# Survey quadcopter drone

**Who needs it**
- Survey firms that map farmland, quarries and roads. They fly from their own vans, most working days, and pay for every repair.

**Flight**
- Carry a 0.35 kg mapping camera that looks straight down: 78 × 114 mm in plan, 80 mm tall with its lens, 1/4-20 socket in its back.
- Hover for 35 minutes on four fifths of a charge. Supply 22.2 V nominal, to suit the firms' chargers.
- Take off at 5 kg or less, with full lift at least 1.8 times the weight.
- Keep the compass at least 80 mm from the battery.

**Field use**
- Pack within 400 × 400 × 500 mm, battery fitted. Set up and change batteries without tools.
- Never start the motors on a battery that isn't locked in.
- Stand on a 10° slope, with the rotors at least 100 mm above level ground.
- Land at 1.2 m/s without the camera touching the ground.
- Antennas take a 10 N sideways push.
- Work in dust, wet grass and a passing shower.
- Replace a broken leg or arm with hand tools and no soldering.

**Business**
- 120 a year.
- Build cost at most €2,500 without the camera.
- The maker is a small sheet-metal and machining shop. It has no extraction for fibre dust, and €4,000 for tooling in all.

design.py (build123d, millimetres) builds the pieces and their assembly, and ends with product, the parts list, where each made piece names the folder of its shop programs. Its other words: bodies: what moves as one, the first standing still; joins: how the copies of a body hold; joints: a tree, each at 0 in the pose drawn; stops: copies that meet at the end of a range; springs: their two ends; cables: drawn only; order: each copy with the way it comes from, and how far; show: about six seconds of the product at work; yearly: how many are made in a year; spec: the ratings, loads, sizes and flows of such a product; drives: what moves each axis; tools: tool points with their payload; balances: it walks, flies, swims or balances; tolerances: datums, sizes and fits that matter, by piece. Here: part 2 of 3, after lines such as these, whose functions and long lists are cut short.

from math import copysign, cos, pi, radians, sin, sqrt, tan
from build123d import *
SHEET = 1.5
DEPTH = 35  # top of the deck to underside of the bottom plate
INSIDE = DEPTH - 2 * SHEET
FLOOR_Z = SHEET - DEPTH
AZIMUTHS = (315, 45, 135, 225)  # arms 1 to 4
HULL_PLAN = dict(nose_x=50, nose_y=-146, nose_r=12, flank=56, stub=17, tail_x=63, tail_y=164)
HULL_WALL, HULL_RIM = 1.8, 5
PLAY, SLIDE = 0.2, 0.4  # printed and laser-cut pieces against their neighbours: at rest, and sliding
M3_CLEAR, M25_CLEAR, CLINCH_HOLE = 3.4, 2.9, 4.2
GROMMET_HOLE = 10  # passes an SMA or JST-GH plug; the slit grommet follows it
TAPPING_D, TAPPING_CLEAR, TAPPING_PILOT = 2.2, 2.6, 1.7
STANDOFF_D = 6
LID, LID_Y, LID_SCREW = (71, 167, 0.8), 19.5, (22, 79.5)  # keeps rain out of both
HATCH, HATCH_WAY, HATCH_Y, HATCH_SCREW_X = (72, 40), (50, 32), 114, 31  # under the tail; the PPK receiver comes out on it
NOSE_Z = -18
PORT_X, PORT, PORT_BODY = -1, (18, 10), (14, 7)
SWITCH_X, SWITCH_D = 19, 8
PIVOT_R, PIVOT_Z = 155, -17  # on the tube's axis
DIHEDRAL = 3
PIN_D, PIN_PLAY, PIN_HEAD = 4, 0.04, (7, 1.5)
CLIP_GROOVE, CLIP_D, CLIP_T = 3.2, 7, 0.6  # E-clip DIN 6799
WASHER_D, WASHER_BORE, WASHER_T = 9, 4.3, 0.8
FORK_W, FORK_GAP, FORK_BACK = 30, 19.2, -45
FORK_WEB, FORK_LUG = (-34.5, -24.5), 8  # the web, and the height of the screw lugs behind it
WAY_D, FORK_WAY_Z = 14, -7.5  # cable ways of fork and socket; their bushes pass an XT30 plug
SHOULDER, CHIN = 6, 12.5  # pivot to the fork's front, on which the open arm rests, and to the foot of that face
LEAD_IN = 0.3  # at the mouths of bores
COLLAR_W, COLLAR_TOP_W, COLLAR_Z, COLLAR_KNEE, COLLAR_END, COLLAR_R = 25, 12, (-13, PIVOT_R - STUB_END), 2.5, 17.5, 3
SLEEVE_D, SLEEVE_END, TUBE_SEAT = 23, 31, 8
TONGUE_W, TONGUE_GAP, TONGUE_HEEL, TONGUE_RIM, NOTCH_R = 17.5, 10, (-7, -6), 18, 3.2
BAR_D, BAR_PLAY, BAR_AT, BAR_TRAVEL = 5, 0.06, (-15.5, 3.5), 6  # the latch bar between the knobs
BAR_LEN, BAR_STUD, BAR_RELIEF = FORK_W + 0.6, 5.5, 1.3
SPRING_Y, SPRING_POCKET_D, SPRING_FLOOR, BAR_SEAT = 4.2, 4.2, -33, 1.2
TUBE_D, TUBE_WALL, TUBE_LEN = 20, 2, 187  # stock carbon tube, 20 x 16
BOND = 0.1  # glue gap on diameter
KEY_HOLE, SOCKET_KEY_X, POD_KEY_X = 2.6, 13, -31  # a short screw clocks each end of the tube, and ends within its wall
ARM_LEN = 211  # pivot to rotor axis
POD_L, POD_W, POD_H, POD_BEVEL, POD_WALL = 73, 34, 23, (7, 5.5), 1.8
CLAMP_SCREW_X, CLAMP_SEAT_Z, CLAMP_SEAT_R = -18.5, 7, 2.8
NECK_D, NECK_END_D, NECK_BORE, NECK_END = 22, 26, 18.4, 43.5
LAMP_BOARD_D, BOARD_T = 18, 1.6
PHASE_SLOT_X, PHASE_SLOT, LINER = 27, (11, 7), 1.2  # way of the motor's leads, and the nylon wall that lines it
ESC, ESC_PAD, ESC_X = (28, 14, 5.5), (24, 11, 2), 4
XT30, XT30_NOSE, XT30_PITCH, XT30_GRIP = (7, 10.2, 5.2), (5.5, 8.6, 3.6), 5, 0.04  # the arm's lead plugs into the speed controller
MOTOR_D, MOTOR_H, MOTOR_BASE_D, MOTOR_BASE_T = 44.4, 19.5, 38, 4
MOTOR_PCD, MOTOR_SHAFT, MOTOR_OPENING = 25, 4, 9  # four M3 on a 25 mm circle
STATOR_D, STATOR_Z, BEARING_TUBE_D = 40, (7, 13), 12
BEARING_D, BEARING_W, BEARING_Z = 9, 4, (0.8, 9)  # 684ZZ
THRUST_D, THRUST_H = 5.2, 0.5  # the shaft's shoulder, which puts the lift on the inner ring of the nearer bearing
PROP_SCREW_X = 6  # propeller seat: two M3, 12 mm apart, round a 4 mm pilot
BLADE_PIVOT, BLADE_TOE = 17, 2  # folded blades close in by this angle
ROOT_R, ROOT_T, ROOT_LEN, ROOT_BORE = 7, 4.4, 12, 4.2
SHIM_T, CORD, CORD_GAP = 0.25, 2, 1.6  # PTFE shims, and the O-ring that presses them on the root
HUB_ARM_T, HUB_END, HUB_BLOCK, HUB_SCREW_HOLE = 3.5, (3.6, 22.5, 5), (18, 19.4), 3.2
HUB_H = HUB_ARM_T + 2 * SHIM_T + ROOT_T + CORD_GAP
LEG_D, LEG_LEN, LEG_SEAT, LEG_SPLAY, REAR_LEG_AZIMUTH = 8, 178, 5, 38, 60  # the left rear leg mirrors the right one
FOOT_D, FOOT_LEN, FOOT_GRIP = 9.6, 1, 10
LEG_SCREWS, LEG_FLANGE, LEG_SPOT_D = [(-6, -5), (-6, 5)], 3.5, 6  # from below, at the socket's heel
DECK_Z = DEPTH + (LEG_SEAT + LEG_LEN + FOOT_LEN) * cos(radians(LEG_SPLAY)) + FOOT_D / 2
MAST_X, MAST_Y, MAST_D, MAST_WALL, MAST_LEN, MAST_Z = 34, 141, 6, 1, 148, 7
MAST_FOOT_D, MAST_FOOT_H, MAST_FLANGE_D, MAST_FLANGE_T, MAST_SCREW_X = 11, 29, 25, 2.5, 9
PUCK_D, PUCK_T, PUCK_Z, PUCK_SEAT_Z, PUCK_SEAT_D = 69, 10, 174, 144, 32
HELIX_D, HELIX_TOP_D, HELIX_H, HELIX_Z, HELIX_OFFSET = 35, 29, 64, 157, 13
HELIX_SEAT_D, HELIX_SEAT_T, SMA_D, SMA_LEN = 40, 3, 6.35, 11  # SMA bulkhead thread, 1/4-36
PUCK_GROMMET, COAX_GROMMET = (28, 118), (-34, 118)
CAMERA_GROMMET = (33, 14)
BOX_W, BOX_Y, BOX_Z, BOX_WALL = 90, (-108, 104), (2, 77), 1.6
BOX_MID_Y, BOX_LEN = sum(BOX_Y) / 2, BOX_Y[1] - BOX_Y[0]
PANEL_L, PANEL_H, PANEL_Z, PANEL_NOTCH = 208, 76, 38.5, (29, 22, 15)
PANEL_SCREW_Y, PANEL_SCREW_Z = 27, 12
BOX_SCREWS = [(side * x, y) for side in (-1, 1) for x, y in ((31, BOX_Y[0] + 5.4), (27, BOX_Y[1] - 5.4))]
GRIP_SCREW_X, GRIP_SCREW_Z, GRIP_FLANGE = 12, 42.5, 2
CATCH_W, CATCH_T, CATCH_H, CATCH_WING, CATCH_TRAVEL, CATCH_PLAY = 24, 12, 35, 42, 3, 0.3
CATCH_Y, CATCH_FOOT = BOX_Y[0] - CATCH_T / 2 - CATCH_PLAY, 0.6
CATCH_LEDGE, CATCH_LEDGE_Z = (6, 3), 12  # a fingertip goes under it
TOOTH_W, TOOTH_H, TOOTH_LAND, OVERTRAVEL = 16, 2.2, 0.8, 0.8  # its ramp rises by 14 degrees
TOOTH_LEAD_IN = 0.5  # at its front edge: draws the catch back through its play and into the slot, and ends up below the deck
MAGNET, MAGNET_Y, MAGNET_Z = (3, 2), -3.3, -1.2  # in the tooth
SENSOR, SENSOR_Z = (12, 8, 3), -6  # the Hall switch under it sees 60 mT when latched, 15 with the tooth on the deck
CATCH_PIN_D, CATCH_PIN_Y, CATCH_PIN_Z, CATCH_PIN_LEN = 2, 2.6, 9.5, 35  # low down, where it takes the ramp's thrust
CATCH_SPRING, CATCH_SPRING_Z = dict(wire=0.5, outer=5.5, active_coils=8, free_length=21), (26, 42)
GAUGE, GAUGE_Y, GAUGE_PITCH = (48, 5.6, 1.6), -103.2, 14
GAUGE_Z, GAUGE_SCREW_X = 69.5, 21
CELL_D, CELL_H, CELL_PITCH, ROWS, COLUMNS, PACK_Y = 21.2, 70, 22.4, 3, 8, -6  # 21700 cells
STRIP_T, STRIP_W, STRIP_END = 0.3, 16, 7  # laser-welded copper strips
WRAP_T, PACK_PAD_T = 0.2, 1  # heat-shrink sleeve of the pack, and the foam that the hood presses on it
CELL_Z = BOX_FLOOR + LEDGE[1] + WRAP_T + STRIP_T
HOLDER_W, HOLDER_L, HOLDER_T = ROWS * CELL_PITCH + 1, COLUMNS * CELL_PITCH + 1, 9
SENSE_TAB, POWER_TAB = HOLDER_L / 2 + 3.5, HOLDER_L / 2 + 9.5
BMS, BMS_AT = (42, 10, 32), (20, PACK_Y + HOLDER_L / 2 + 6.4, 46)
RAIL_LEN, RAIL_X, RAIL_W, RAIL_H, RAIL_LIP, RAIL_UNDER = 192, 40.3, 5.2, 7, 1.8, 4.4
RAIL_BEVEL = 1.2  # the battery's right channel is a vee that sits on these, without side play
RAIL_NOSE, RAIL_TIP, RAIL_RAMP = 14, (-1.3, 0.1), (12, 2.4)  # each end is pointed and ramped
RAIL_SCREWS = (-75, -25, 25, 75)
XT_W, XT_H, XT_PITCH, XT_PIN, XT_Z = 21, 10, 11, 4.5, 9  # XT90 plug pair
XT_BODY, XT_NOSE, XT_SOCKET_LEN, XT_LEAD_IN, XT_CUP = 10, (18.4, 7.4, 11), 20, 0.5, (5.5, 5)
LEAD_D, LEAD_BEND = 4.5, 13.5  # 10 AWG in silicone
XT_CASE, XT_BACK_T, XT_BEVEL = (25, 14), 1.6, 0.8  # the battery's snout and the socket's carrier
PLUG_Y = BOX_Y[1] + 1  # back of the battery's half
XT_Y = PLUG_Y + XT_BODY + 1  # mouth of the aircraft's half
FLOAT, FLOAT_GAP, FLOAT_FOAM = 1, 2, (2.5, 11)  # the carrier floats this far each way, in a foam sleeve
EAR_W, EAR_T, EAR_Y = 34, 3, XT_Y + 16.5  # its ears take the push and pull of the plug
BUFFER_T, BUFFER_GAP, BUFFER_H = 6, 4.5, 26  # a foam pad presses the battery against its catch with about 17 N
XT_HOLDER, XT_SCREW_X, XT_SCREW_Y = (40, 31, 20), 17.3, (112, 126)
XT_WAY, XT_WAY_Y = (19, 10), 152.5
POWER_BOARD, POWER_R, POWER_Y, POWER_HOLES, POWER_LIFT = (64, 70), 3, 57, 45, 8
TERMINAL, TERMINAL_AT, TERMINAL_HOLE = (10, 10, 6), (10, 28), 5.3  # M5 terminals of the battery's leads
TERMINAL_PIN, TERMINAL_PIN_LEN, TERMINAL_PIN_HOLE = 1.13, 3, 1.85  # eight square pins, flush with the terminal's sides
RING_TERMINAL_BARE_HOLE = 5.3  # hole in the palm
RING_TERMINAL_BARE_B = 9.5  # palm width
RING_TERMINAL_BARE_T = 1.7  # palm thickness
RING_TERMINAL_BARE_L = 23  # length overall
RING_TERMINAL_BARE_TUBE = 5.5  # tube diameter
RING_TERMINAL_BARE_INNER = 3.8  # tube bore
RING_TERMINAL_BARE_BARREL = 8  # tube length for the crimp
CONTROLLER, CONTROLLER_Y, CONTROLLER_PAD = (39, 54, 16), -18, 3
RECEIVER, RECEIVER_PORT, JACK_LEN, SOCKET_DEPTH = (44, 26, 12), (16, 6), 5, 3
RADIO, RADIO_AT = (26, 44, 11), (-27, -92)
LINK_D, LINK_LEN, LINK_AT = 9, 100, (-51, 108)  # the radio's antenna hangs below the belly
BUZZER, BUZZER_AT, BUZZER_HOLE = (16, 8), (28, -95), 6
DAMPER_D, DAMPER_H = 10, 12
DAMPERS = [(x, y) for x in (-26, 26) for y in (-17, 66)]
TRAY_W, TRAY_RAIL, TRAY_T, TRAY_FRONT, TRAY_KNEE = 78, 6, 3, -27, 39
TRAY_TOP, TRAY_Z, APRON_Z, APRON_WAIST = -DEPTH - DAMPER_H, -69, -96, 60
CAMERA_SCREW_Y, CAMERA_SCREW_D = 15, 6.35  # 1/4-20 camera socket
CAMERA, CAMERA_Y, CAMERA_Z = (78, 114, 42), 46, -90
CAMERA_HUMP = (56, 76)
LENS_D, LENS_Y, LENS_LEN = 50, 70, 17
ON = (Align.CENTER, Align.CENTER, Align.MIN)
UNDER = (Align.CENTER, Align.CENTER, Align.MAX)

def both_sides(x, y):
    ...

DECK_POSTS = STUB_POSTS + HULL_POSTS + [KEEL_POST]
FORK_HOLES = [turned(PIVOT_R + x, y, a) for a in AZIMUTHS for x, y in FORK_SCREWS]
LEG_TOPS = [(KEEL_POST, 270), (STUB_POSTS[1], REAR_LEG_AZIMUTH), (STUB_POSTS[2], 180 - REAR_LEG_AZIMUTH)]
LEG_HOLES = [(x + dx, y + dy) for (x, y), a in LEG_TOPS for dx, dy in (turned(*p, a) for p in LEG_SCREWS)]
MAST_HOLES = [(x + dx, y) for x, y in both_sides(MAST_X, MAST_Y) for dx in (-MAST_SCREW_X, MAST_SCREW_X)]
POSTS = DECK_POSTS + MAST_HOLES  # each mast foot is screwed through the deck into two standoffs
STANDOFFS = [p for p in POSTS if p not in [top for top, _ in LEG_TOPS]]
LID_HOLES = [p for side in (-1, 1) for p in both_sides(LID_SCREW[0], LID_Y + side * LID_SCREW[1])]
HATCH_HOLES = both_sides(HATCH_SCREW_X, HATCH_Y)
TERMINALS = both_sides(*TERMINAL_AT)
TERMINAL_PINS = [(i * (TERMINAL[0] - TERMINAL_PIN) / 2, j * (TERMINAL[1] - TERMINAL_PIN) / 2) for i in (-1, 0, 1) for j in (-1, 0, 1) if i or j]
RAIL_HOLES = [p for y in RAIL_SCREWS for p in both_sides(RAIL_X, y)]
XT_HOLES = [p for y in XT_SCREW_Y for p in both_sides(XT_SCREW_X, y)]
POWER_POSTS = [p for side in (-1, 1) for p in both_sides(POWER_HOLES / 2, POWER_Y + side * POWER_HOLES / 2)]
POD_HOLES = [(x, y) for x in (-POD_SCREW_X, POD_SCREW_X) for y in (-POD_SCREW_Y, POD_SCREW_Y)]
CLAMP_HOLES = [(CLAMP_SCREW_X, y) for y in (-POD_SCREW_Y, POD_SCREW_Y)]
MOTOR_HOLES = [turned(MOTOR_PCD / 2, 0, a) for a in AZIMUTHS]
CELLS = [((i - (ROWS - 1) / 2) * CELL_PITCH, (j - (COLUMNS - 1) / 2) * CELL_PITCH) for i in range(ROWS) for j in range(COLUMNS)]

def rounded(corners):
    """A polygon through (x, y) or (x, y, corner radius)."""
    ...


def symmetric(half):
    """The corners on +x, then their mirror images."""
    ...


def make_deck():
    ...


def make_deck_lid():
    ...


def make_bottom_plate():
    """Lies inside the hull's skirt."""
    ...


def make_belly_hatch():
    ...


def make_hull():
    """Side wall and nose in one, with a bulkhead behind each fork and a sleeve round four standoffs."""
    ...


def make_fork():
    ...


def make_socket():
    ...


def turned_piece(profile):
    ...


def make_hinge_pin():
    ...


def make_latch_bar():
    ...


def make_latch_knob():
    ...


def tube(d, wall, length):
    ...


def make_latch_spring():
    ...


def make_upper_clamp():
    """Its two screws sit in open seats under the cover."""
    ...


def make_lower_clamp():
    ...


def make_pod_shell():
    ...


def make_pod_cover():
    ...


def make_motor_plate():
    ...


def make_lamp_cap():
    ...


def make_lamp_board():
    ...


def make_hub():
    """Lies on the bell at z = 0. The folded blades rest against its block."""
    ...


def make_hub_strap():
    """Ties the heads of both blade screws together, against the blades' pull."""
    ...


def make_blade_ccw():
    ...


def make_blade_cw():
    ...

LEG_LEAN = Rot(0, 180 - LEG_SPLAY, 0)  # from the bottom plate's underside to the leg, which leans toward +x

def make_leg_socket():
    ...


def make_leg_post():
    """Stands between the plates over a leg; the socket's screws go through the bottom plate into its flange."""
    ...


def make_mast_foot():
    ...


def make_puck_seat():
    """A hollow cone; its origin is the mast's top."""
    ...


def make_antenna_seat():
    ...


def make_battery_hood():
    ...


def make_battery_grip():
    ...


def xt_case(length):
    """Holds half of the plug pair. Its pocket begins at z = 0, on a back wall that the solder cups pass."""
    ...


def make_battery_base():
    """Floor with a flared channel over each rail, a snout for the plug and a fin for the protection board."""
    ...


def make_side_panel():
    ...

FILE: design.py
def make_battery_catch():
    """Lifted by the ledge on its front. The ramp behind the tooth rides up the deck's edge as the battery goes in."""
    half, wing, back = CATCH_W / 2, CATCH_WING / 2, CATCH_T / 2
    front_view = rounded(symmetric([(wing - 3, CATCH_FOOT), (wing, CATCH_FOOT + 1.6), (wing, CATCH_FOOT + 2.5), (half, CATCH_FOOT + 2.5, 0.3), (half, CATCH_H)]))
    tooth = rounded([(-back, CATCH_FOOT), (-back, TOOTH_LEAD_IN - TOOTH_H), (TOOTH_LEAD_IN - back, -TOOTH_H), (TOOTH_LAND - back, -TOOTH_H), (back, CATCH_FOOT)])
    (reach, high), z = CATCH_LEDGE, CATCH_LEDGE_Z
    ledge = rounded([(-back, z), (-back, z + high), (-back - reach, z + high / 2, 0.6), (-back - reach, z, 0.4)])
    with BuildPart() as catch:
        extrude(Plane.XZ * front_view, back, both=True)
        chamfer(catch.edges().group_by(Axis.Z)[-1], 0.6)
        extrude(Plane.YZ * tooth, TOOTH_W / 2, both=True)
        extrude(Plane.YZ * ledge, half, both=True)
        with BuildSketch(Plane.YZ):
            with Locations((CATCH_PIN_Y, CATCH_PIN_Z - CATCH_TRAVEL / 2)):
                SlotOverall(CATCH_TRAVEL + CATCH_PIN_D, CATCH_PIN_D + 2 * CATCH_PLAY, rotation=90)
        extrude(amount=CATCH_W, both=True, mode=Mode.SUBTRACT)
        with Locations((0, MAGNET_Y, MAGNET_Z + MAGNET[1])):
            Cylinder((MAGNET[0] + PLAY) / 2, 2 * MAGNET[1], align=UNDER, mode=Mode.SUBTRACT)
        with Locations((0, 0, CATCH_SPRING_Z[0])):
            Cylinder(CATCH_SPRING["outer"] / 2 + SLIDE, CATCH_H, align=ON, mode=Mode.SUBTRACT)
    return catch.part


def make_catch_spring():
    return tube(CATCH_SPRING["outer"], CATCH_SPRING["wire"], CATCH_SPRING_Z[1] - CATCH_SPRING_Z[0])


def make_cell_holder():
    with BuildPart() as holder:
        with BuildSketch():
            RectangleRounded(HOLDER_W, HOLDER_L, CELL_PITCH / 2)
            with Locations(*CELLS):
                Circle((CELL_D + 1.5 * PLAY) / 2, mode=Mode.SUBTRACT)
        extrude(amount=HOLDER_T)
    return holder.part


def cell_strip(width, start, tab_width, tab_end):
    """Lies along y from start to the last cell of the pack, with a tab beyond the holder."""
    end = CELLS[-1][1] + STRIP_END
    with BuildPart() as strip:
        with BuildSketch():
            with Locations((0, (start + end) / 2)):
                RectangleRounded(width, end - start, 2)
            with Locations((0, (end - 5 + tab_end) / 2)):
                RectangleRounded(tab_width, tab_end - end + 5, 1)
        extrude(amount=STRIP_T)
    return strip.part


def make_long_strip():
    return cell_strip(STRIP_W, CELLS[0][1] - STRIP_END, 4, SENSE_TAB)


def make_wide_strip():
    return cell_strip(STRIP_W + CELL_PITCH, CELL_PITCH / 2 - STRIP_END, 4, SENSE_TAB)


def make_terminal_strip():
    return cell_strip(STRIP_W, CELL_PITCH / 2 - STRIP_END, 11, POWER_TAB)


def rail_plan():
    lip, back, end = -RAIL_W / 2 - RAIL_LIP, RAIL_W / 2, RAIL_LEN / 2
    nose = [(back, end - RAIL_NOSE), (RAIL_TIP[1], end), (RAIL_TIP[0], end), (lip, end - RAIL_NOSE)]
    return rounded(nose + [(x, -y) for x, y in reversed(nose)])


def make_battery_rail():
    """Its lip points to -x, over the edge of the battery's floor; both ends lead in, sideways and upward."""
    lip, back, end, (ramp, drop) = -RAIL_W / 2 - RAIL_LIP, RAIL_W / 2, RAIL_LEN / 2, RAIL_RAMP
    section = rounded([(-back, 0), (back, 0), (back, RAIL_H - RAIL_BEVEL), (back - RAIL_BEVEL, RAIL_H), (lip + RAIL_BEVEL, RAIL_H),
                       (lip, RAIL_H - RAIL_BEVEL), (lip, RAIL_UNDER), (-back, RAIL_UNDER)])
    side_view = rounded(symmetric([(end, 0), (end, RAIL_H - drop), (end - ramp, RAIL_H)]))
    with BuildPart() as rail:
        extrude(Plane.XZ * section, end, both=True)
        extrude(rail_plan(), RAIL_H, mode=Mode.INTERSECT)
        extrude(Plane.YZ * side_view, RAIL_W, both=True, mode=Mode.INTERSECT)
        with Locations(*[(0, y, RAIL_H) for y in RAIL_SCREWS]):
            Hole(TAPPING_PILOT / 2)
    return rail.part


def make_socket_carrier():
    """The aircraft's half of the plug pair is potted in it; z runs forward from the socket's back."""
    with BuildPart() as carrier:
        add(xt_case(XT_SOCKET_LEN))
        ear = (EAR_W - XT_CASE[0]) / 2
        with Locations(*[(x, 0, XT_Y + XT_SOCKET_LEN - EAR_Y) for x, _ in both_sides((EAR_W - ear) / 2, 0)]):
            Box(ear, XT_CASE[1] - 2, EAR_T)
    return carrier.part


def make_socket_holder():
    """A tunnel on the deck in which the carrier floats, with a face for the buffer and a cowl over the leads."""
    (width, length, height), front, room = XT_HOLDER, BOX_Y[1] + BUFFER_GAP, XT_Z + XT_CASE[1] / 2 + FLOAT_GAP
    back, way_end, cowl = front + length, XT_WAY_Y + XT_WAY[1] / 2, XT_Z + XT_CUP[0] / 2 + FLOAT + SLIDE
    forward = (Align.CENTER, Align.MIN, Align.MIN)
    side_view = lambda wall: rounded([(back - 2 * LINER, 0), (way_end + wall, 0), (way_end + wall, cowl + wall, cowl - 1), (back - 2 * LINER, cowl + wall)])
    with BuildPart() as holder:
        with Locations((0, front, 0)):
            Box(width, length, height, align=forward)
            chamfer(holder.edges().filter_by(Axis.Y).group_by(Axis.Z)[-1], 3)
            Box(width, 2.5, BUFFER_H, align=forward)
        extrude(Plane.YZ * side_view(LINER), XT_WAY[0] / 2 + LINER, both=True)
        with BuildSketch(Plane.XY.offset(-2 * SHEET)):  # lines the deck's way
            with Locations((0, XT_WAY_Y)):
                RectangleRounded(*(size + 2 * LINER for size in XT_WAY), 3 + LINER)
        extrude(amount=2 * SHEET)
        extrude(Plane.YZ * side_view(0), XT_WAY[0] / 2, both=True, mode=Mode.SUBTRACT)
        with BuildSketch():
            with Locations((0, XT_WAY_Y)):
                RectangleRounded(*XT_WAY, 3)
        extrude(amount=-2 * SHEET, mode=Mode.SUBTRACT)
        with Locations((0, front, 0)):
            Box(XT_CASE[0] + 2 * FLOAT_GAP, length - LINER, room, align=forward, mode=Mode.SUBTRACT)
        with Locations((0, EAR_Y, 0)):
            Box(EAR_W + 2 * FLOAT, EAR_T + SLIDE, XT_Z + XT_CASE[1] / 2 - 1 + FLOAT, align=ON, mode=Mode.SUBTRACT)
        with Locations(*XT_HOLES):
            Cylinder(TAPPING_PILOT / 2, 7, align=ON, mode=Mode.SUBTRACT)
    return holder.part


def make_battery_buffer():
    """Lies round the mouth of the holder's tunnel; y is up from the deck."""
    outer, inner, top = XT_HOLDER[0] / 2, XT_CASE[0] / 2 + FLOAT, XT_Z + XT_CASE[1] / 2 + FLOAT
    with BuildPart() as buffer:
        extrude(rounded(symmetric([(inner, top, 1), (inner, BOX_Z[0], 1), (outer, BOX_Z[0], 1), (outer, BUFFER_H, 1)])), BUFFER_T, dir=(0, 0, 1))
    return buffer.part


# ---------------------------------------------------------------- avionics and payload
def make_power_board():
    with BuildPart() as board:
        with BuildSketch():
            RectangleRounded(*POWER_BOARD, POWER_R)
            with GridLocations(POWER_HOLES, POWER_HOLES, 2, 2):
                Circle(1.6, mode=Mode.SUBTRACT)
            with Locations(*TERMINALS):
                Circle(TERMINAL_HOLE / 2, mode=Mode.SUBTRACT)
                with Locations(*TERMINAL_PINS):
                    Circle(TERMINAL_PIN_HOLE / 2, mode=Mode.SUBTRACT)
        extrude(amount=BOARD_T)
    return board.part


def make_camera_tray():
    """An apron in front, two side rails that rise to the rear dampers, and a plate that the camera hangs from."""
    half, waist, (_, front_y), (_, rear_y) = TRAY_W / 2, APRON_WAIST / 2, DAMPERS[0], DAMPERS[1]
    apron = rounded(symmetric([(half, APRON_Z, 1), (half, APRON_Z + 5, 1), (waist, APRON_Z + 7, 3), (waist, TRAY_Z - 3, 3), (half, TRAY_Z, 1), (half, TRAY_TOP)]))
    rail = rounded([(TRAY_FRONT, TRAY_Z), (TRAY_KNEE, TRAY_Z, 6), (rear_y + 6, TRAY_TOP - 5), (rear_y + 6, TRAY_TOP), (rear_y - 2, TRAY_TOP),
                    (TRAY_KNEE - 3, TRAY_Z + 6, 6), (front_y + 12, TRAY_Z + 6, 4), (front_y + 6, TRAY_TOP), (TRAY_FRONT, TRAY_TOP)])
    with BuildPart() as tray:
        extrude(Plane.XZ.offset(-TRAY_FRONT) * apron, -TRAY_T)
        for x in (-half, half - TRAY_RAIL):
            extrude(Plane.YZ.offset(x) * rail, TRAY_RAIL)
        with BuildSketch(Plane.XY.offset(TRAY_TOP)):  # bars under the dampers
            with Locations((0, (TRAY_FRONT + front_y + 6) / 2)):
                Rectangle(TRAY_W, front_y + 6 - TRAY_FRONT)
            with Locations((0, rear_y + 0.5)):
                Rectangle(TRAY_W - TRAY_RAIL, 11)
        extrude(amount=-TRAY_T - 1.5)
        with Locations((0, (TRAY_FRONT + CAMERA_SCREW_Y + 10) / 2, TRAY_Z)):
            Box(TRAY_W, CAMERA_SCREW_Y + 10 - TRAY_FRONT, TRAY_T + 1, align=ON)
        with Locations(*[(x, y, TRAY_TOP) for x, y in DAMPERS]):
            Hole(M3_CLEAR / 2)
        with Locations(*[(x, front_y, TRAY_Z) for x, _ in DAMPERS[::2]]):  # for a key
            Cylinder(3.5, TRAY_T + 1, align=ON, mode=Mode.SUBTRACT)
        with Locations((0, CAMERA_SCREW_Y, TRAY_Z)):
            Cylinder(CAMERA_SCREW_D / 2 + PLAY, TRAY_T + 1, align=ON, mode=Mode.SUBTRACT)
    return tray.part


# ---------------------------------------------------------------- bought parts
def screw(d, length, head_d, head_h, key, domed=True, thread=None):
    """The head stands on z = 0. With a thread (diameter, length), the shank is a plain shoulder."""
    r, rim = d / 2, head_d / 2
    with BuildPart() as piece:
        with BuildSketch(Plane.XZ):
            with BuildLine():
                shank = [(r, -length), (thread[0] / 2, -length)] if thread else []
                r_tip, tip = (thread[0] / 2, -length - thread[1]) if thread else (r, -length)
                Polyline((rim, 0.15 * head_h if domed else head_h - 0.25), (rim, 0), (r, 0), *shank, (r_tip, tip + 0.3), (r_tip - 0.3, tip),
                         (0, tip), (0, head_h), (0.65 * key if domed else rim - 0.25, head_h))
                if domed:
                    RadiusArc((0.65 * key, head_h), (rim, 0.15 * head_h), 0.6 * head_d)
                else:
                    Line((rim - 0.25, head_h), (rim, head_h - 0.25))
            make_face()
        revolve(axis=Axis.Z)
        with BuildSketch(Plane.XY.offset(head_h)):
            RegularPolygon(key / 2, 6, major_radius=False)
        extrude(amount=-0.6 * head_h, mode=Mode.SUBTRACT)
    return piece.part


def button_screw(d, length):
    return screw(d, length, *{2.5: (4.7, 1.4, 1.5), 3: (5.7, 1.65, 2), 5: (9.5, 2.75, 3)}[d])


def tapping_screw(length):
    r = TAPPING_D / 2
    with BuildPart() as piece:
        revolve(Plane.XZ * rounded([(0, -length), (0.2, -length), (r, 1.8 - length), (r, 0), (2.1, 0), (2.1, 1.1), (1.4, 1.8), (0, 1.8)]), Axis.Z)
        with Locations((0, 0, 1.8)):
            Box(2, 0.5, 1, align=UNDER, mode=Mode.SUBTRACT)
            Box(0.5, 2, 1, align=UNDER, mode=Mode.SUBTRACT)
    return piece.part


def make_nut(bore, across_flats, height):
    with BuildPart() as nut:
        with BuildSketch():
            RegularPolygon(across_flats / 2, 6, major_radius=False)
            Circle(bore / 2, mode=Mode.SUBTRACT)
        extrude(amount=height)
    return nut.part


def make_clinch_nut():
    return turned_piece([(1.5, -0.9), (CLINCH_HOLE / 2, -0.9), (CLINCH_HOLE / 2, 0), (3.15, 0), (3.15, 1.5), (1.5, 1.5)])


def make_e_clip():
    with BuildPart() as clip:
        with BuildSketch():
            Circle(CLIP_D / 2)
            Circle(CLIP_GROOVE / 2, mode=Mode.SUBTRACT)
            Rectangle(CLIP_D, 2.7, align=(Align.MIN, Align.CENTER), mode=Mode.SUBTRACT)
        extrude(amount=CLIP_T)
    return clip.part


def rod(d, length, bevel):
    with BuildPart() as piece:
        Cylinder(d / 2, length, align=ON)
        chamfer(piece.edges().filter_by(GeomType.CIRCLE), bevel)
    return piece.part


def make_arm_tube():
    """Supplied cut to length, with a key hole under its root and one on top of its tip; the two set the rotor upright."""
    with BuildPart() as arm:
        with BuildSketch(Plane.YZ):
            Circle(TUBE_D / 2)
            Circle(TUBE_D / 2 - TUBE_WALL, mode=Mode.SUBTRACT)
        extrude(amount=TUBE_LEN)
        for x, way in ((SOCKET_KEY_X, UNDER), (ARM_LEN + POD_KEY_X, ON)):
            with Locations((x - TUBE_SEAT, 0, 0)):
                Cylinder(KEY_HOLE / 2, TUBE_D, align=way, mode=Mode.SUBTRACT)
    return arm.part


def make_o_ring():
    with BuildPart() as ring:
        Torus((PIN_D + CORD) / 2, CORD / 2)
    return ring.part


def cable_bush(length):
    """Its flange stands on z = 0."""
    r = (WAY_D - BOND) / 2
    return turned_piece([(r - 1, -length), (r, -length), (r, 0), (r + 1, 0), (r + 1, 1), (r - 1, 1, 0.6)])


def make_grommet():
    r, rim = GROMMET_HOLE / 2, GROMMET_HOLE / 2 + 1.3
    return turned_piece([(2, 1.5), (rim, 1.5, 0.6), (rim, 0), (r, 0), (r, -SHEET), (rim, -SHEET), (rim, -SHEET - 1.5, 0.6), (2, -SHEET - 1.5)])


def make_foot():
    """A cap, stretched over the rod's end at z = 0."""
    r, bore = FOOT_D / 2, LEG_D / 2 - 0.15
    with BuildPart() as foot:
        with BuildSketch(Plane.XZ):
            with BuildLine():
                Polyline((0, FOOT_LEN + r), (0, 0), (bore, 0), (bore, -FOOT_GRIP), (r, -FOOT_GRIP), (r, FOOT_LEN))
                RadiusArc((0, FOOT_LEN + r), (r, FOOT_LEN), r)
            make_face()
        revolve(axis=Axis.Z)
    return foot.part


def make_damper():
    """Its M3 stud stands up from z = 0; the lower end is tapped."""
    r, h = DAMPER_D / 2, DAMPER_H
    return turned_piece([(0, 5), (1.5, 5), (1.5, 0), (r, 0), (r, -1.5), (r - 1, -h / 2, 8), (r, 1.5 - h), (r, -h), (1.5, -h), (1.5, 4.5 - h), (0, 4.5 - h)])


def make_motor_base():
    with BuildPart() as base:
        Cylinder(MOTOR_BASE_D / 2, MOTOR_BASE_T, align=ON)
        with BuildSketch():
            with PolarLocations(MOTOR_PCD / 2, 3, 90, 270):
                SlotOverall(10, 6, rotation=90)
            with Locations(*MOTOR_HOLES):
                Circle(1.5)
        extrude(amount=MOTOR_BASE_T, mode=Mode.SUBTRACT)
        with Locations((MOTOR_BASE_D / 2, 0, 0.5)):  # the leads' sleeve
            Box(4, 8, MOTOR_BASE_T - 0.5, align=ON)
        Cylinder(BEARING_TUBE_D / 2, STATOR_Z[1], align=ON)
        Cylinder(BEARING_D / 2 - 0.7, MOTOR_H, align=ON, mode=Mode.SUBTRACT)
        Cylinder(BEARING_D / 2, BEARING_Z[0] + BEARING_W, align=ON, mode=Mode.SUBTRACT)
        with Locations((0, 0, BEARING_Z[1])):
            Cylinder(BEARING_D / 2, BEARING_W, align=ON, mode=Mode.SUBTRACT)
    return base.part


def make_motor_stator():
    """Eighteen wound teeth on a yoke."""
    low, high = STATOR_Z
    with BuildPart() as stator:
        with BuildSketch(Plane.XY.offset(low)):
            Circle(STATOR_D / 2)
            with PolarLocations(STATOR_D / 2 - 4, 18, 10):
                Rectangle(10, 0.7, mode=Mode.SUBTRACT)
            Circle(BEARING_TUBE_D / 2, mode=Mode.SUBTRACT)
        extrude(amount=high - low)
        with Locations((0, 0, (low + high) / 2)):
            with PolarLocations(STATOR_D / 2 - 5, 18):
                Box(7, 3.2, high - low + 4)
    return stator.part


def make_motor_bell():
    """Magnet ring, spoked top, propeller seat, and the shaft with its shoulder and circlip."""
    r, inner, top, shaft = MOTOR_D / 2, STATOR_D / 2 + 0.25, MOTOR_H - 1.5, MOTOR_SHAFT / 2 - 0.01
    ring = BEARING_Z[1] + BEARING_W
    with BuildPart() as bell:
        revolve(Plane.XZ * rounded([
            (0, -0.6), (shaft, -0.6), (shaft, 0.1), (3, 0.1), (3, 0.7), (shaft, 0.7),
            (shaft, ring), (THRUST_D / 2, ring), (THRUST_D / 2, ring + THRUST_H), (9, ring + THRUST_H), (9, top - 1.6),
            (inner, top - 1.6), (inner, MOTOR_BASE_T + 0.5), (r, MOTOR_BASE_T + 0.5), (r, top - 1.2), (r - 1.2, top), (9, top), (9, MOTOR_H),
            (shaft, MOTOR_H), (shaft, MOTOR_H + 3.6), (shaft - 0.4, MOTOR_H + 4), (0, MOTOR_H + 4)]), Axis.Z)
        with BuildSketch(Plane.XY.offset(top)):
            with PolarLocations(14.5, 6, 30):
                RectangleRounded(8, 9, 2.5)
        extrude(amount=-1.6, mode=Mode.SUBTRACT)
        with Locations(*[(x, 0, MOTOR_H) for x in (-PROP_SCREW_X, PROP_SCREW_X)]):
            Hole(1.5, 5.2)
    return bell.part


def make_motor_bearing():
    inner, outer = MOTOR_SHAFT / 2, BEARING_D / 2
    shield = lambda z, step: [(inner + 0.8, z), (inner + 0.8, z + step), (outer - 0.7, z + step), (outer - 0.7, z)]
    return turned_piece([(inner, 0), *shield(0, 0.3), (outer, 0), (outer, BEARING_W), *shield(BEARING_W, -0.3)[::-1], (inner, BEARING_W)])


def case(length, width, height, radius=1.5):
    """A bought module, standing on z = 0."""
    with BuildPart() as module:
        with BuildSketch():
            RectangleRounded(length, width, radius)
        extrude(amount=height)
    return module.part


def make_speed_controller():
    """In its insulating sleeve. On top are its XT30 inlet, whose mouth faces -x at x = 0, and the signal socket."""
    length, width, height = ESC
    with BuildPart() as unit:
        Box(length, width, height, align=ON)
        fillet(unit.edges().filter_by(Axis.X), 1.2)
        with Locations((0, 0, height + XT30[2] / 2)):
            Box(XT30[0] + 1, *XT30[1:], align=(Align.MIN, Align.CENTER, Align.CENTER))
            Box(XT30_NOSE[0], *(size - XT30_GRIP for size in XT30_NOSE[1:]), align=(Align.MIN, Align.CENTER, Align.CENTER), mode=Mode.SUBTRACT)
        with Locations((length / 2 - 3, 0, height)):
            Box(4.2, 6, 4.2, align=ON)
            Box(2.6, 4, 4.2, align=ON, mode=Mode.SUBTRACT)
    return unit.part


def make_arm_plug():
    """XT30, female; its nose points along x."""
    with BuildPart() as plug:
        Box(*XT30, align=(Align.MAX, Align.CENTER, Align.CENTER))
        fillet(plug.edges().filter_by(Axis.X), 1.5)
        Box(*XT30_NOSE, align=(Align.MIN, Align.CENTER, Align.CENTER))
    return plug.part


def make_receiver():
    """On top: the SMA jack, and locking sockets for the puck and the flight controller. Its card goes in at the rear."""
    (x, y), height = RECEIVER_PORT, RECEIVER[2]
    with BuildPart() as unit:
        add(case(*RECEIVER))
        with Locations((-x, y, height)):
            Cylinder(SMA_D / 2, JACK_LEN, align=ON)
        with Locations((x, y, height), (-x, -y, height)):
            Box(8, 4, SOCKET_DEPTH, align=UNDER, mode=Mode.SUBTRACT)
        with Locations((0, RECEIVER[1] / 2, height / 2)):
            Box(12, 8, 1.2, mode=Mode.SUBTRACT)
    return unit.part


def make_radio():
    """The SMA jack and the locking socket are in its rear end."""
    with BuildPart() as unit:
        add(case(*RADIO))
        with Locations(Plane.ZX.offset(RADIO[1] / 2)):
            with Locations((RADIO[2] / 2, -7)):
                Cylinder(SMA_D / 2, JACK_LEN, align=ON)
            with Locations((RADIO[2] / 2, 5)):
                Box(4, 9, SOCKET_DEPTH, align=UNDER, mode=Mode.SUBTRACT)
    return unit.part


def make_link_antenna():
    r = LINK_D / 2
    return turned_piece([(0, -SMA_LEN), (SMA_D / 2, -SMA_LEN), (SMA_D / 2, 0), (r + 0.5, 0), (r + 0.5, 14), (r, 16), (r - 1, LINK_LEN, 2.5), (0, LINK_LEN)])


def make_power_terminal():
    with BuildPart() as terminal:
        Box(*TERMINAL, align=ON)
        Hole(2.5)  # M5
        with Locations(*TERMINAL_PINS):
            Box(TERMINAL_PIN, TERMINAL_PIN, TERMINAL_PIN_LEN, align=UNDER)
    return terminal.part


def make_ring_terminal_bare_lug():
    end = RING_TERMINAL_BARE_L - RING_TERMINAL_BARE_B / 2
    with BuildPart() as lug:
        with BuildSketch():
            Circle(RING_TERMINAL_BARE_B / 2)
            with Locations((RING_TERMINAL_BARE_B / 4, 0)):
                Rectangle(RING_TERMINAL_BARE_B / 2 + 0.2, RING_TERMINAL_BARE_B)
            Circle(RING_TERMINAL_BARE_HOLE / 2, mode=Mode.SUBTRACT)
        extrude(amount=RING_TERMINAL_BARE_T)
        with BuildSketch(Plane.YZ.offset(RING_TERMINAL_BARE_B / 2)):  # the flat palm opens into the tube
            with Locations((0, RING_TERMINAL_BARE_T / 2)):
                RectangleRounded(RING_TERMINAL_BARE_B, RING_TERMINAL_BARE_T, 0.2 * RING_TERMINAL_BARE_T)
        with BuildSketch(Plane.YZ.offset(end - RING_TERMINAL_BARE_BARREL)):
            with Locations((0, RING_TERMINAL_BARE_TUBE / 2)):
                RectangleRounded(RING_TERMINAL_BARE_TUBE, RING_TERMINAL_BARE_TUBE, RING_TERMINAL_BARE_TUBE / 2 - 0.02)  # as good as round
        loft()
        with BuildSketch(Plane.YZ.offset(end - RING_TERMINAL_BARE_BARREL)):
            with Locations((0, RING_TERMINAL_BARE_TUBE / 2)):
                Circle(RING_TERMINAL_BARE_TUBE / 2)
        extrude(amount=RING_TERMINAL_BARE_BARREL)
        with BuildSketch(Plane.YZ.offset(end)):
            with Locations((0, RING_TERMINAL_BARE_TUBE / 2)):
                Circle(RING_TERMINAL_BARE_INNER / 2)
        extrude(amount=-RING_TERMINAL_BARE_BARREL, mode=Mode.SUBTRACT)
        with Locations((end - RING_TERMINAL_BARE_BARREL + 1.3, 0, RING_TERMINAL_BARE_TUBE)):
            Cylinder(0.8, RING_TERMINAL_BARE_TUBE, mode=Mode.SUBTRACT)  # to see that the wire is home
    return lug.part


def sleeve(width, height, wall, length):
    """A band round a block of that width and height."""
    with BuildPart() as band:
        with BuildSketch():
            RectangleRounded(width + 2 * wall, height + 2 * wall, wall)
            Rectangle(width, height, mode=Mode.SUBTRACT)
        extrude(amount=length / 2, both=True)
    return band.part


def make_flight_controller():
    width, length, height = CONTROLLER
    with BuildPart() as unit:
        with BuildSketch():
            RectangleRounded(width, length, 3)
        extrude(amount=height)
        chamfer(unit.edges().group_by(Axis.Z)[-1], 1.5)
        with Locations((0, 0, height)):
            with GridLocations(14, 9, 2, 4):  # spare locking sockets
                Box(9, 4, SOCKET_DEPTH, align=UNDER, mode=Mode.SUBTRACT)
    return unit.part


def make_gauge():
    with BuildPart() as gauge:
        Box(*GAUGE, align=UNDER)
        with Locations(*both_sides(GAUGE_SCREW_X, 0)):
            Hole(TAPPING_CLEAR / 2)
        with GridLocations(GAUGE_PITCH, 0, 3, 1):  # light pipes
            Cylinder(1, BOX_Z[1] - GAUGE_Z, align=ON)
    return gauge.part


def make_cell():
    with BuildPart() as cell:
        Cylinder(CELL_D / 2, CELL_H, align=ON)
        with BuildSketch(Plane.XY.offset(CELL_H)):  # groove round the positive cap
            Circle(8)
            Circle(5.5, mode=Mode.SUBTRACT)
        extrude(amount=-0.8, mode=Mode.SUBTRACT)
    return cell.part


def solder_cups():
    """Behind z = 0, on the axes of an XT90's contacts."""
    with BuildPart() as cups:
        with Locations(*both_sides(XT_PITCH / 2, 0)):
            Cylinder(XT_CUP[0] / 2, XT_CUP[1], align=UNDER)
            Cylinder(LEAD_D / 2, XT_CUP[1], align=UNDER, mode=Mode.SUBTRACT)
    return cups.part


def make_battery_plug():
    """Female half, from its back; its nose points along z."""
    with BuildPart() as plug:
        Box(XT_W, XT_H, XT_BODY, align=ON)
        with BuildSketch(Plane.XY.offset(XT_BODY)):
            RectangleRounded(*XT_NOSE[:2], 1.5)
        extrude(amount=XT_NOSE[2])
        chamfer(plug.edges().group_by(Axis.Z)[-1], XT_LEAD_IN)
        with Locations(*[(x, y, XT_BODY) for x, y in both_sides(XT_PITCH / 2, 0)]):
            Cylinder(XT_PIN / 2 + 0.02, XT_NOSE[2], align=ON, mode=Mode.SUBTRACT)
        add(solder_cups())
    return plug.part


def make_battery_socket():
    """Male half, from its back; its mouth points along z."""
    floor = XT_SOCKET_LEN - XT_NOSE[2]
    with BuildPart() as socket:
        with BuildSketch():
            RectangleRounded(XT_W, XT_H, 2)
        extrude(amount=XT_SOCKET_LEN)
        with BuildSketch(Plane.XY.offset(floor)):
            RectangleRounded(XT_NOSE[0] + PLAY, XT_NOSE[1] + PLAY, 1.5)
        extrude(amount=XT_NOSE[2], mode=Mode.SUBTRACT)
        chamfer(socket.faces().sort_by(Axis.Z)[-1].inner_wires()[0].edges(), XT_LEAD_IN)
        with Locations(*[(x, y, floor) for x, y in both_sides(XT_PITCH / 2, 0)]):
            Cylinder(XT_PIN / 2, XT_NOSE[2] - 1.5, align=ON)
        add(solder_cups())
    return socket.part


def make_service_port():
    with BuildPart() as port:
        with BuildSketch():
            SlotOverall(*PORT)
        extrude(amount=1.2)
        with BuildSketch():
            SlotOverall(*PORT_BODY)
        extrude(amount=-12)
        with BuildSketch(Plane.XY.offset(1.2)):
            SlotOverall(8.4, 2.6)  # USB-C
            Rectangle(6.6, 0.7, mode=Mode.SUBTRACT)
        extrude(amount=-6.5, mode=Mode.SUBTRACT)
    return port.part


def make_safety_switch():
    r = SWITCH_D / 2
    return turned_piece([(0, -14), (r, -14), (r, 0), (r + 0.8, 0), (r + 0.8, 0.8), (r - 1, 0.8), (r - 1, 2, 0.6), (0, 2)])


def make_puck():
    return turned_piece([(0, 0), (PUCK_D / 2, 0, 2), (PUCK_D / 2, PUCK_T, 3), (0, PUCK_T)])


def make_helix_antenna():
    return turned_piece([(0, -SMA_LEN), (SMA_D / 2, -SMA_LEN), (SMA_D / 2, 0), (HELIX_D / 2, 0, 1), (HELIX_TOP_D / 2, HELIX_H, 2), (0, HELIX_H)])

def make_camera():
    """Looks down; the tray holds it by the hump on its back."""
    width, length, height = CAMERA
    with BuildPart() as camera:
        with BuildSketch(Plane.XY.offset(CAMERA_Z)):
            with Locations((0, CAMERA_Y)):
                RectangleRounded(width, length, 12)
        extrude(amount=-height)
        fillet(camera.edges().group_by(Axis.Z)[0], 8)
        chamfer(camera.edges().group_by(Axis.Z)[-1], 2)
        with BuildSketch(Plane.XY.offset(TRAY_Z)):
            with Locations((0, TRAY_FRONT + TRAY_T + CAMERA_HUMP[1] / 2)):
                RectangleRounded(*CAMERA_HUMP, 5)
        extrude(amount=CAMERA_Z - TRAY_Z - 5)
        with Locations((0, CAMERA_SCREW_Y, TRAY_Z)):
            Hole(CAMERA_SCREW_D / 2, 7)
        with Locations((0, LENS_Y, CAMERA_Z - height)):
            Cylinder(LENS_D / 2, LENS_LEN - 8, align=UNDER)
            Cylinder(LENS_D / 2 - 3, LENS_LEN, align=UNDER)
        with Locations((0, LENS_Y, CAMERA_Z - height - LENS_LEN)):
            Cone(LENS_D / 2 - 5, LENS_D / 4, 4, align=ON, mode=Mode.SUBTRACT)
    return camera.part


# ---------------------------------------------------------------- places
OVER = Rot(180, 0, 0)
TO_X, TO_Y, TO_FRONT = Rot(0, 90, 0), Rot(-90, 0, 0), Rot(90, 0, 0)  # where a part's z points
BODY = Pos(0, 0, DECK_Z)
FLOOR, BELLY = BODY * Pos(0, 0, FLOOR_Z), BODY * Pos(0, 0, -DEPTH)
NOSE = BODY * Pos(0, HULL_PLAN["nose_y"], NOSE_Z) * TO_FRONT
STUBS = [BODY * Rot(0, 0, a) for a in AZIMUTHS]
FORKS = [stub * Pos(PIVOT_R, 0, PIVOT_Z) for stub in STUBS]
BARS = [fork * Pos(BAR_AT[0], 0, BAR_AT[1]) for fork in FORKS]
ARMS = [fork * Rot(0, -DIHEDRAL, 0) for fork in FORKS]
PODS = [arm * Pos(ARM_LEN, 0, 0) for arm in ARMS]
ESC_TOP = ESC_PAD[2] + ESC[2] - POD_H / 2
ARM_PLUGS = [pod * Pos(ESC_X, 0, ESC_TOP + XT30[2] / 2) for pod in PODS]
MOTORS = [pod * Pos(0, 0, -POD_H / 2 - SHEET) * OVER for pod in PODS]
HUBS = [motor * Pos(0, 0, MOTOR_H) for motor in MOTORS]
HANDS = (-1, 1, -1, 1)  # 1 turns counter-clockwise seen from above
PIVOTS = [[hub * Pos(0, side * BLADE_PIVOT, HUB_ARM_T) for side in (-1, 1)] for hub in HUBS]
BLADES = [[pivot * Pos(0, 0, SHIM_T + ROOT_T / 2) * OVER * Rot(0, 0, 180 + toe) for pivot, toe in zip(pair, (BLADE_TOE, -BLADE_TOE))] for pair in PIVOTS]
LEG_ROOTS = [BELLY * Pos(*top) * Rot(0, 0, a) for top, a in LEG_TOPS]
LEGS = [root * LEG_LEAN for root in LEG_ROOTS]
MASTS = [BODY * Pos(*p) for p in both_sides(MAST_X, MAST_Y)]
HELIX = MASTS[1] * Pos(0, -HELIX_OFFSET, HELIX_Z)
POWER = FLOOR * Pos(0, POWER_Y, POWER_LIFT)
LUGS = [POWER * Pos(*p, BOARD_T + TERMINAL[2]) * Rot(0, 0, 90) for p in TERMINALS]
XT_SOCKET = BODY * Pos(0, XT_Y + XT_SOCKET_LEN, XT_Z) * TO_FRONT
PACK = BODY * Pos(0, PACK_Y, CELL_Z)
SIDES = [BODY * Pos(0, BOX_MID_Y, PANEL_Z) * Rot(0, 0, a) * TO_FRONT * Pos(0, 0, BOX_W / 2) for a in (90, -90)]
CATCH = BODY * Pos(0, CATCH_Y, 0)
# Six groups of four cells in series: each group is half a row, and points the other way from the last.
GROUPS = [(2, 1), (2, 0), (1, 0), (0, 0), (0, 1), (1, 1)]
GROUP_CELLS = [[row * COLUMNS + half * COLUMNS // 2 + j for j in range(COLUMNS // 2)] for row, half in GROUPS]
PLUS_UP = {i for cells in GROUP_CELLS[1::2] for i in cells}
LOW, HIGH, FORWARD = Pos(0, 0, -STRIP_T), Pos(0, 0, CELL_H), Rot(0, 0, 180)

if __name__ == "__main__":
    fork, socket, hinge_pin, latch_bar, knob = make_fork(), make_socket(), make_hinge_pin(), make_latch_bar(), make_latch_knob()
    latch_spring, e_clip, arm_tube, arm_plug = make_latch_spring(), make_e_clip(), make_arm_tube(), make_arm_plug()
    upper_clamp, lower_clamp, pod_shell = make_upper_clamp(), make_lower_clamp(), make_pod_shell()
    pod_cover, motor_plate, lamp_cap, lamp_board = make_pod_cover(), make_motor_plate(), make_lamp_cap(), make_lamp_board()
    motor_base, stator, bell, bearing = make_motor_base(), make_motor_stator(), make_motor_bell(), make_motor_bearing()
    hub, strap, blade_cw, blade_ccw = make_hub(), make_hub_strap(), make_blade_cw(), make_blade_ccw()
    leg, leg_socket, leg_post, foot = rod(LEG_D, LEG_LEN, LEAD_IN), make_leg_socket(), make_leg_post(), make_foot()
    mast, mast_foot, sma_nut = tube(MAST_D, MAST_WALL, MAST_LEN), make_mast_foot(), make_nut(SMA_D, 8, 2)
    terminal, lug = make_power_terminal(), make_ring_terminal_bare_lug()
    cell, holder, panel, rail = make_cell(), make_cell_holder(), make_side_panel(), make_battery_rail()
    long_strip, wide_strip, terminal_strip = make_long_strip(), make_wide_strip(), make_terminal_strip()
    esc, esc_pad, damper, grommet, clinch_nut = make_speed_controller(), case(*ESC_PAD), make_damper(), make_grommet(), make_clinch_nut()
    standoff, board_spacer, pod_spacer = tube(STANDOFF_D, 1.5, INSIDE), tube(STANDOFF_D, 1.5, POWER_LIFT), tube(5, 1.25, POD_H)
    washer, shim, o_ring = *(tube(WASHER_D, (WASHER_D - WASHER_BORE) / 2, t) for t in (WASHER_T, SHIM_T)), make_o_ring()
    fork_bush, socket_bush = cable_bush(FORK_WEB[1] - FORK_WEB[0]), cable_bush(TUBE_SEAT - SHOULDER)
    m25x4, m25x6, m25x12 = (button_screw(2.5, length) for length in (4, 6, 12))
    m3x5, m3x6, m3x8, m3x16 = (button_screw(3, length) for length in (5, 6, 8, 16))
    m5x6, lid_screw = button_screw(5, 6), screw(3, 4, 6, 0.8, 1.5, domed=False)
    cap_screw, leg_screw = (screw(3, length, 5.5, 3, 2.5, domed=False) for length in (8, 10))
    short_tapping, long_tapping = tapping_screw(6.5), tapping_screw(9.5)
    blade_screw = screw(PIN_D - 0.03, HUB_H - HUB_ARM_T + SHEET, 7, 2, 2, domed=False, thread=(3, HUB_ARM_T))

    assembly = Compound(children=[
        BELLY * make_bottom_plate(),  # Bottom plate-1
        BODY * make_deck(),  # Deck-1
        BODY * make_hull(),  # Hull-1
        *[FLOOR * Pos(*p) * standoff for p in STANDOFFS],  # Standoff
        *[BELLY * Pos(*p) * OVER * m3x6 for p in POSTS],  # Belly screw
        *[BODY * Pos(*p) * m3x6 for p in DECK_POSTS],  # Deck screw
        *[FLOOR * Pos(*p) * clinch_nut for p in DAMPERS],  # Damper nut
        *[place * grommet for place in (BODY * Pos(*PUCK_GROMMET), BODY * Pos(*COAX_GROMMET), FLOOR * Pos(*CAMERA_GROMMET))],  # Grommet
        BODY * Pos(0, LID_Y, 0) * make_deck_lid(),  # Deck lid-1
        *[BODY * Pos(*p, -SHEET) * OVER * clinch_nut for p in LID_HOLES],  # Lid nut
        *[BODY * Pos(*p, LID[2]) * lid_screw for p in LID_HOLES],  # Lid screw
        BELLY * Pos(0, HATCH_Y, -SHEET) * make_belly_hatch(),  # Belly hatch-1
        *[FLOOR * Pos(*p) * clinch_nut for p in HATCH_HOLES],  # Hatch nut
        *[BELLY * Pos(*p, -SHEET) * OVER * m3x5 for p in HATCH_HOLES],  # Hatch screw

        *[place * fork for place in FORKS],  # Hinge fork
        *[place * Pos(FORK_WEB[0], 0, FORK_WAY_Z) * TO_X * OVER * fork_bush for place in FORKS],  # Fork bush
        *[BELLY * Pos(*p) * OVER * m25x6 for p in FORK_HOLES],  # Lower fork screw
        *[BODY * Pos(*p) * m25x6 for p in FORK_HOLES],  # Upper fork screw
        *[place * Pos(0, -FORK_W / 2, 0) * TO_Y * hinge_pin for place in FORKS],  # Hinge pin
        *[place * Pos(0, FORK_W / 2 + 0.15, 0) * TO_Y * e_clip for place in FORKS],  # Hinge clip
        *[place * way * Pos(0, 0, TONGUE_W / 2 + 0.025) * washer for place in FORKS for way in (TO_Y, TO_FRONT)],  # Hinge washer
        *[place * TO_Y * latch_bar for place in BARS],  # Latch bar
        *[place * way * Pos(0, 0, BAR_LEN / 2) * knob for place in BARS for way in (TO_Y, TO_FRONT)],  # Latch knob
        *[place * Pos(SPRING_FLOOR, y, BAR_AT[1]) * TO_X * latch_spring for place in FORKS for y in (-SPRING_Y, SPRING_Y)],  # Latch spring

        *[place * socket for place in ARMS],  # Arm socket
        *[place * Pos(TUBE_SEAT, 0, 0) * TO_X * socket_bush for place in ARMS],  # Socket bush
        *[place * Pos(TUBE_SEAT, 0, 0) * arm_tube for place in ARMS],  # Arm tube
        *[place * seat * m25x4 for place in ARMS for seat in (Pos(SOCKET_KEY_X, 0, COLLAR_Z[0]) * OVER, Pos(ARM_LEN + POD_KEY_X, 0, POD_H / 2 + SHEET))],  # Key screw
        *[place * upper_clamp for place in PODS],  # Upper clamp
        *[place * OVER * lower_clamp for place in PODS],  # Lower clamp
        *[place * pod_shell for place in PODS],  # Pod shell
        *[place * Pos(0, 0, POD_H / 2) * pod_cover for place in PODS],  # Pod cover
        *[place * Pos(0, 0, -POD_H / 2 - SHEET) * motor_plate for place in PODS],  # Motor plate
        *[place * Pos(*p, -POD_H / 2) * pod_spacer for place in PODS for p in POD_HOLES[2:]],  # Pod spacer
        *[place * Pos(*p, CLAMP_SEAT_Z) * m25x12 for place in PODS for p in CLAMP_HOLES],  # Clamp screw
        *[place * Pos(*p, POD_H / 2 + SHEET) * m25x6 for place in PODS for p in POD_HOLES],  # Cover screw
        *[place * Pos(*p) * m25x6 for place in MOTORS for p in POD_HOLES],  # Pod screw
        *[place * Pos(ESC_X, 0, -POD_H / 2) * esc_pad for place in PODS],  # Thermal pad
        *[place * Pos(ESC_X, 0, ESC_TOP - ESC[2]) * esc for place in PODS],  # Speed controller
        *[place * arm_plug for place in ARM_PLUGS],  # Arm plug
        *[place * Pos(POD_L / 2, 0, 0) * TO_X * Rot(0, 0, 90) * lamp_board for place in PODS],  # Lamp board
        *[place * Pos(NECK_END, 0, 0) * TO_X * lamp_cap for place in PODS],  # Lamp cap

        *[place * motor_base for place in MOTORS],  # Motor base
        *[place * stator for place in MOTORS],  # Motor stator
        *[place * Pos(0, 0, z) * bearing for place in MOTORS for z in BEARING_Z],  # Motor bearing
        *[place * bell for place in MOTORS],  # Motor bell
        *[place * Pos(*p, -POD_H / 2) * m3x5 for place in PODS for p in MOTOR_HOLES],  # Motor screw
        *[place * hub for place in HUBS],  # Propeller hub
        *[place * Pos(0, 0, HUB_H) * strap for place in HUBS],  # Hub strap
        *[place * Pos(x, 0, HUB_H + SHEET) * m3x16 for place in HUBS for x in (-PROP_SCREW_X, PROP_SCREW_X)],  # Hub screw
        *[place * Pos(0, 0, HUB_H - HUB_ARM_T + SHEET) * blade_screw for pair in PIVOTS for place in pair],  # Blade screw
        *[place * Pos(0, 0, z) * shim for pair in PIVOTS for z in (0, SHIM_T + ROOT_T) for place in pair],  # Blade washer
        *[place * Pos(0, 0, 2 * SHIM_T + ROOT_T + CORD_GAP / 2) * o_ring for pair in PIVOTS for place in pair],  # Friction ring
        *[place * blade_cw for pair in BLADES[0::2] for place in pair],  # Clockwise blade
        *[place * blade_ccw for pair in BLADES[1::2] for place in pair],  # Anticlockwise blade

        *[place * leg_socket for place in LEGS],  # Leg socket
        *[place * Pos(0, 0, SHEET) * leg_post for place in LEG_ROOTS],  # Leg post
        *[BELLY * Pos(*p, -LEG_FLANGE) * OVER * leg_screw for p in LEG_HOLES],  # Leg screw
        *[place * Pos(0, 0, LEG_SEAT) * leg for place in LEGS],  # Leg
        *[place * Pos(0, 0, LEG_SEAT + LEG_LEN) * foot for place in LEGS],  # Foot

        *[place * mast_foot for place in MASTS],  # Mast foot
        *[BODY * Pos(*p, MAST_FLANGE_T) * cap_screw for p in MAST_HOLES],  # Mast screw
        *[place * Pos(0, 0, MAST_Z) * mast for place in MASTS],  # Mast
        MASTS[0] * Pos(0, 0, MAST_Z + MAST_LEN) * make_puck_seat(),  # Puck seat-1
        MASTS[0] * Pos(0, 0, PUCK_Z) * make_puck(),  # Compass puck-1
        MASTS[1] * Pos(0, 0, MAST_Z + MAST_LEN) * make_antenna_seat(),  # Antenna seat-1
        HELIX * make_helix_antenna(),  # Helical antenna-1
        BELLY * Pos(*LINK_AT) * OVER * make_link_antenna(),  # Link antenna-1
        *[place * sma_nut for place in (HELIX * Pos(0, 0, -HELIX_SEAT_T) * OVER, FLOOR * Pos(*LINK_AT))],  # Antenna nut

        *[FLOOR * Pos(*p) * board_spacer for p in POWER_POSTS],  # Board spacer
        *[BELLY * Pos(*p) * OVER * m3x5 for p in POWER_POSTS],  # Spacer screw
        *[FLOOR * Pos(*p, POWER_LIFT + BOARD_T) * m3x5 for p in POWER_POSTS],  # Board screw
        POWER * make_power_board(),  # Power board-1
        *[place * Pos(0, 0, -TERMINAL[2]) * terminal for place in LUGS],  # Power terminal
        *[place * lug for place in LUGS],  # Lead lug
        *[place * Pos(0, 0, RING_TERMINAL_BARE_T) * m5x6 for place in LUGS],  # Terminal screw
        FLOOR * Pos(0, CONTROLLER_Y, 0) * case(CONTROLLER[0] - 4, CONTROLLER[1] - 4, CONTROLLER_PAD),  # Damping pad-1
        FLOOR * Pos(0, CONTROLLER_Y, CONTROLLER_PAD) * make_flight_controller(),  # Flight controller-1
        BELLY * Pos(0, HATCH_Y, 0) * make_receiver(),  # PPK receiver-1
        FLOOR * Pos(*RADIO_AT) * make_radio(),  # Radio-1
        FLOOR * Pos(*BUZZER_AT) * tube(BUZZER[0], BUZZER[0] / 2 - 1, BUZZER[1]),  # Buzzer-1
        NOSE * Pos(PORT_X, 0, 0) * make_service_port(),  # Service port-1
        NOSE * Pos(SWITCH_X, 0, 0) * make_safety_switch(),  # Safety switch-1
        NOSE * Pos(SWITCH_X, 0, -HULL_WALL) * OVER * make_nut(SWITCH_D, 10, 2),  # Switch nut-1
        CATCH * Pos(0, MAGNET_Y, SENSOR_Z) * case(*SENSOR, 1),  # Catch sensor-1

        *[BELLY * Pos(*p) * damper for p in DAMPERS],  # Damper
        BODY * make_camera_tray(),  # Camera tray-1
        *[BODY * Pos(*p, TRAY_TOP - TRAY_T - 1.5) * OVER * m3x8 for p in DAMPERS],  # Tray screw
        BODY * make_camera(),  # Camera-1
        BODY * Pos(0, CAMERA_SCREW_Y, TRAY_Z + TRAY_T + 1) * screw(CAMERA_SCREW_D, 9.5, 11, 3.4, 4),  # Camera screw-1

        *[BODY * Rot(0, 0, a) * Pos(RAIL_X, 0, 0) * rail for a in (0, 180)],  # Battery rail
        *[BODY * Pos(*p, -SHEET) * OVER * short_tapping for p in RAIL_HOLES + XT_HOLES],  # Rail screw
        BODY * make_socket_holder(),  # Socket holder-1
        XT_SOCKET * make_socket_carrier(),  # Socket carrier-1
        XT_SOCKET * make_battery_socket(),  # Battery socket-1
        XT_SOCKET * Pos(0, 0, XT_SOCKET_LEN - FLOAT_FOAM[1] / 2 - 1) * sleeve(*XT_CASE, *FLOAT_FOAM),  # Float sleeve-1
        BODY * Pos(0, BOX_Y[1] + BUFFER_GAP, 0) * TO_FRONT * make_battery_buffer(),  # Battery buffer-1

        BODY * make_battery_base(),  # Battery base-1
        BODY * make_battery_hood(),  # Battery hood-1
        *[BODY * Pos(*p, BOX_Z[0] + 2.2) * OVER * long_tapping for p in BOX_SCREWS],  # Box screw
        *[place * panel for place in SIDES],  # Side panel
        *[place * Pos(y, PANEL_SCREW_Z - PANEL_Z, SHEET) * long_tapping for place in SIDES for y in (-PANEL_SCREW_Y, PANEL_SCREW_Y)],  # Panel screw
        *[PACK * Pos(*p) * (Pos() if i in PLUS_UP else HIGH * OVER) * cell for i, p in enumerate(CELLS)],  # Cell
        *[PACK * Pos(0, 0, z) * holder for z in (0, CELL_H - HOLDER_T)],  # Cell holder
        *[PACK * Pos(x, 0, 0) * level * FORWARD * long_strip for x, level in ((CELL_PITCH, LOW), (-CELL_PITCH, HIGH))],  # Long strip
        *[PACK * Pos(x * CELL_PITCH / 2, 0, 0) * way * wide_strip for x, way in ((1, HIGH * FORWARD), (-1, LOW * FORWARD), (-1, LOW))],  # Wide strip
        *[PACK * Pos(x, 0, 0) * HIGH * terminal_strip for x in (CELL_PITCH, 0)],  # Terminal strip
        PACK * Pos(0, 0, CELL_H / 2) * TO_FRONT * sleeve(HOLDER_W, CELL_H + 2 * STRIP_T, WRAP_T, HOLDER_L),  # Pack sleeve-1
        BODY * Pos(0, PACK_Y, BOX_Z[1] - BOX_WALL) * OVER * case(HOLDER_W, HOLDER_L, PACK_PAD_T, 10),  # Pack pad-1
        BODY * Pos(*BMS_AT) * Pos(0, 0, -BMS[2] / 2) * case(*BMS, 0.5),  # Protection board-1
        BODY * Pos(0, GAUGE_Y, GAUGE_Z) * make_gauge(),  # Charge gauge-1
        *[BODY * Pos(x, GAUGE_Y, GAUGE_Z - GAUGE[2]) * OVER * short_tapping for x in (-GAUGE_SCREW_X, GAUGE_SCREW_X)],  # Gauge screw
        BODY * Pos(0, PLUG_Y, XT_Z) * TO_Y * make_battery_plug(),  # Battery plug-1
        BODY * make_battery_grip(),  # Battery grip-1
        *[BODY * Pos(x, BOX_Y[0] - GRIP_FLANGE, GRIP_SCREW_Z) * TO_FRONT * short_tapping for x in (-GRIP_SCREW_X, GRIP_SCREW_X)],  # Grip screw
        CATCH * make_battery_catch(),  # Battery catch-1
        CATCH * Pos(0, 0, CATCH_SPRING_Z[0]) * make_catch_spring(),  # Catch spring-1
        CATCH * Pos(-CATCH_PIN_LEN / 2, CATCH_PIN_Y, CATCH_PIN_Z) * TO_X * rod(CATCH_PIN_D, CATCH_PIN_LEN, 0.2),  # Catch pin-1
        CATCH * Pos(0, MAGNET_Y, MAGNET_Z) * rod(*MAGNET, 0.1),  # Catch magnet-1
    ])


# ---------------------------------------------------------------- product
def at(place, *point):
    return [round(v, 3) for v in (place * Pos(*point)).position]


def way(place, *direction):
    return [round(v, 5) for v in ((place * Pos(*direction)).position - place.position).normalized()]


def names(piece, count, start=0):
    return [f"{piece}-{start + i + 1}" for i in range(count)]


def made(folder, material, finish, **more):
    return {"folder": folder, "material": material, "finish": finish, **more}
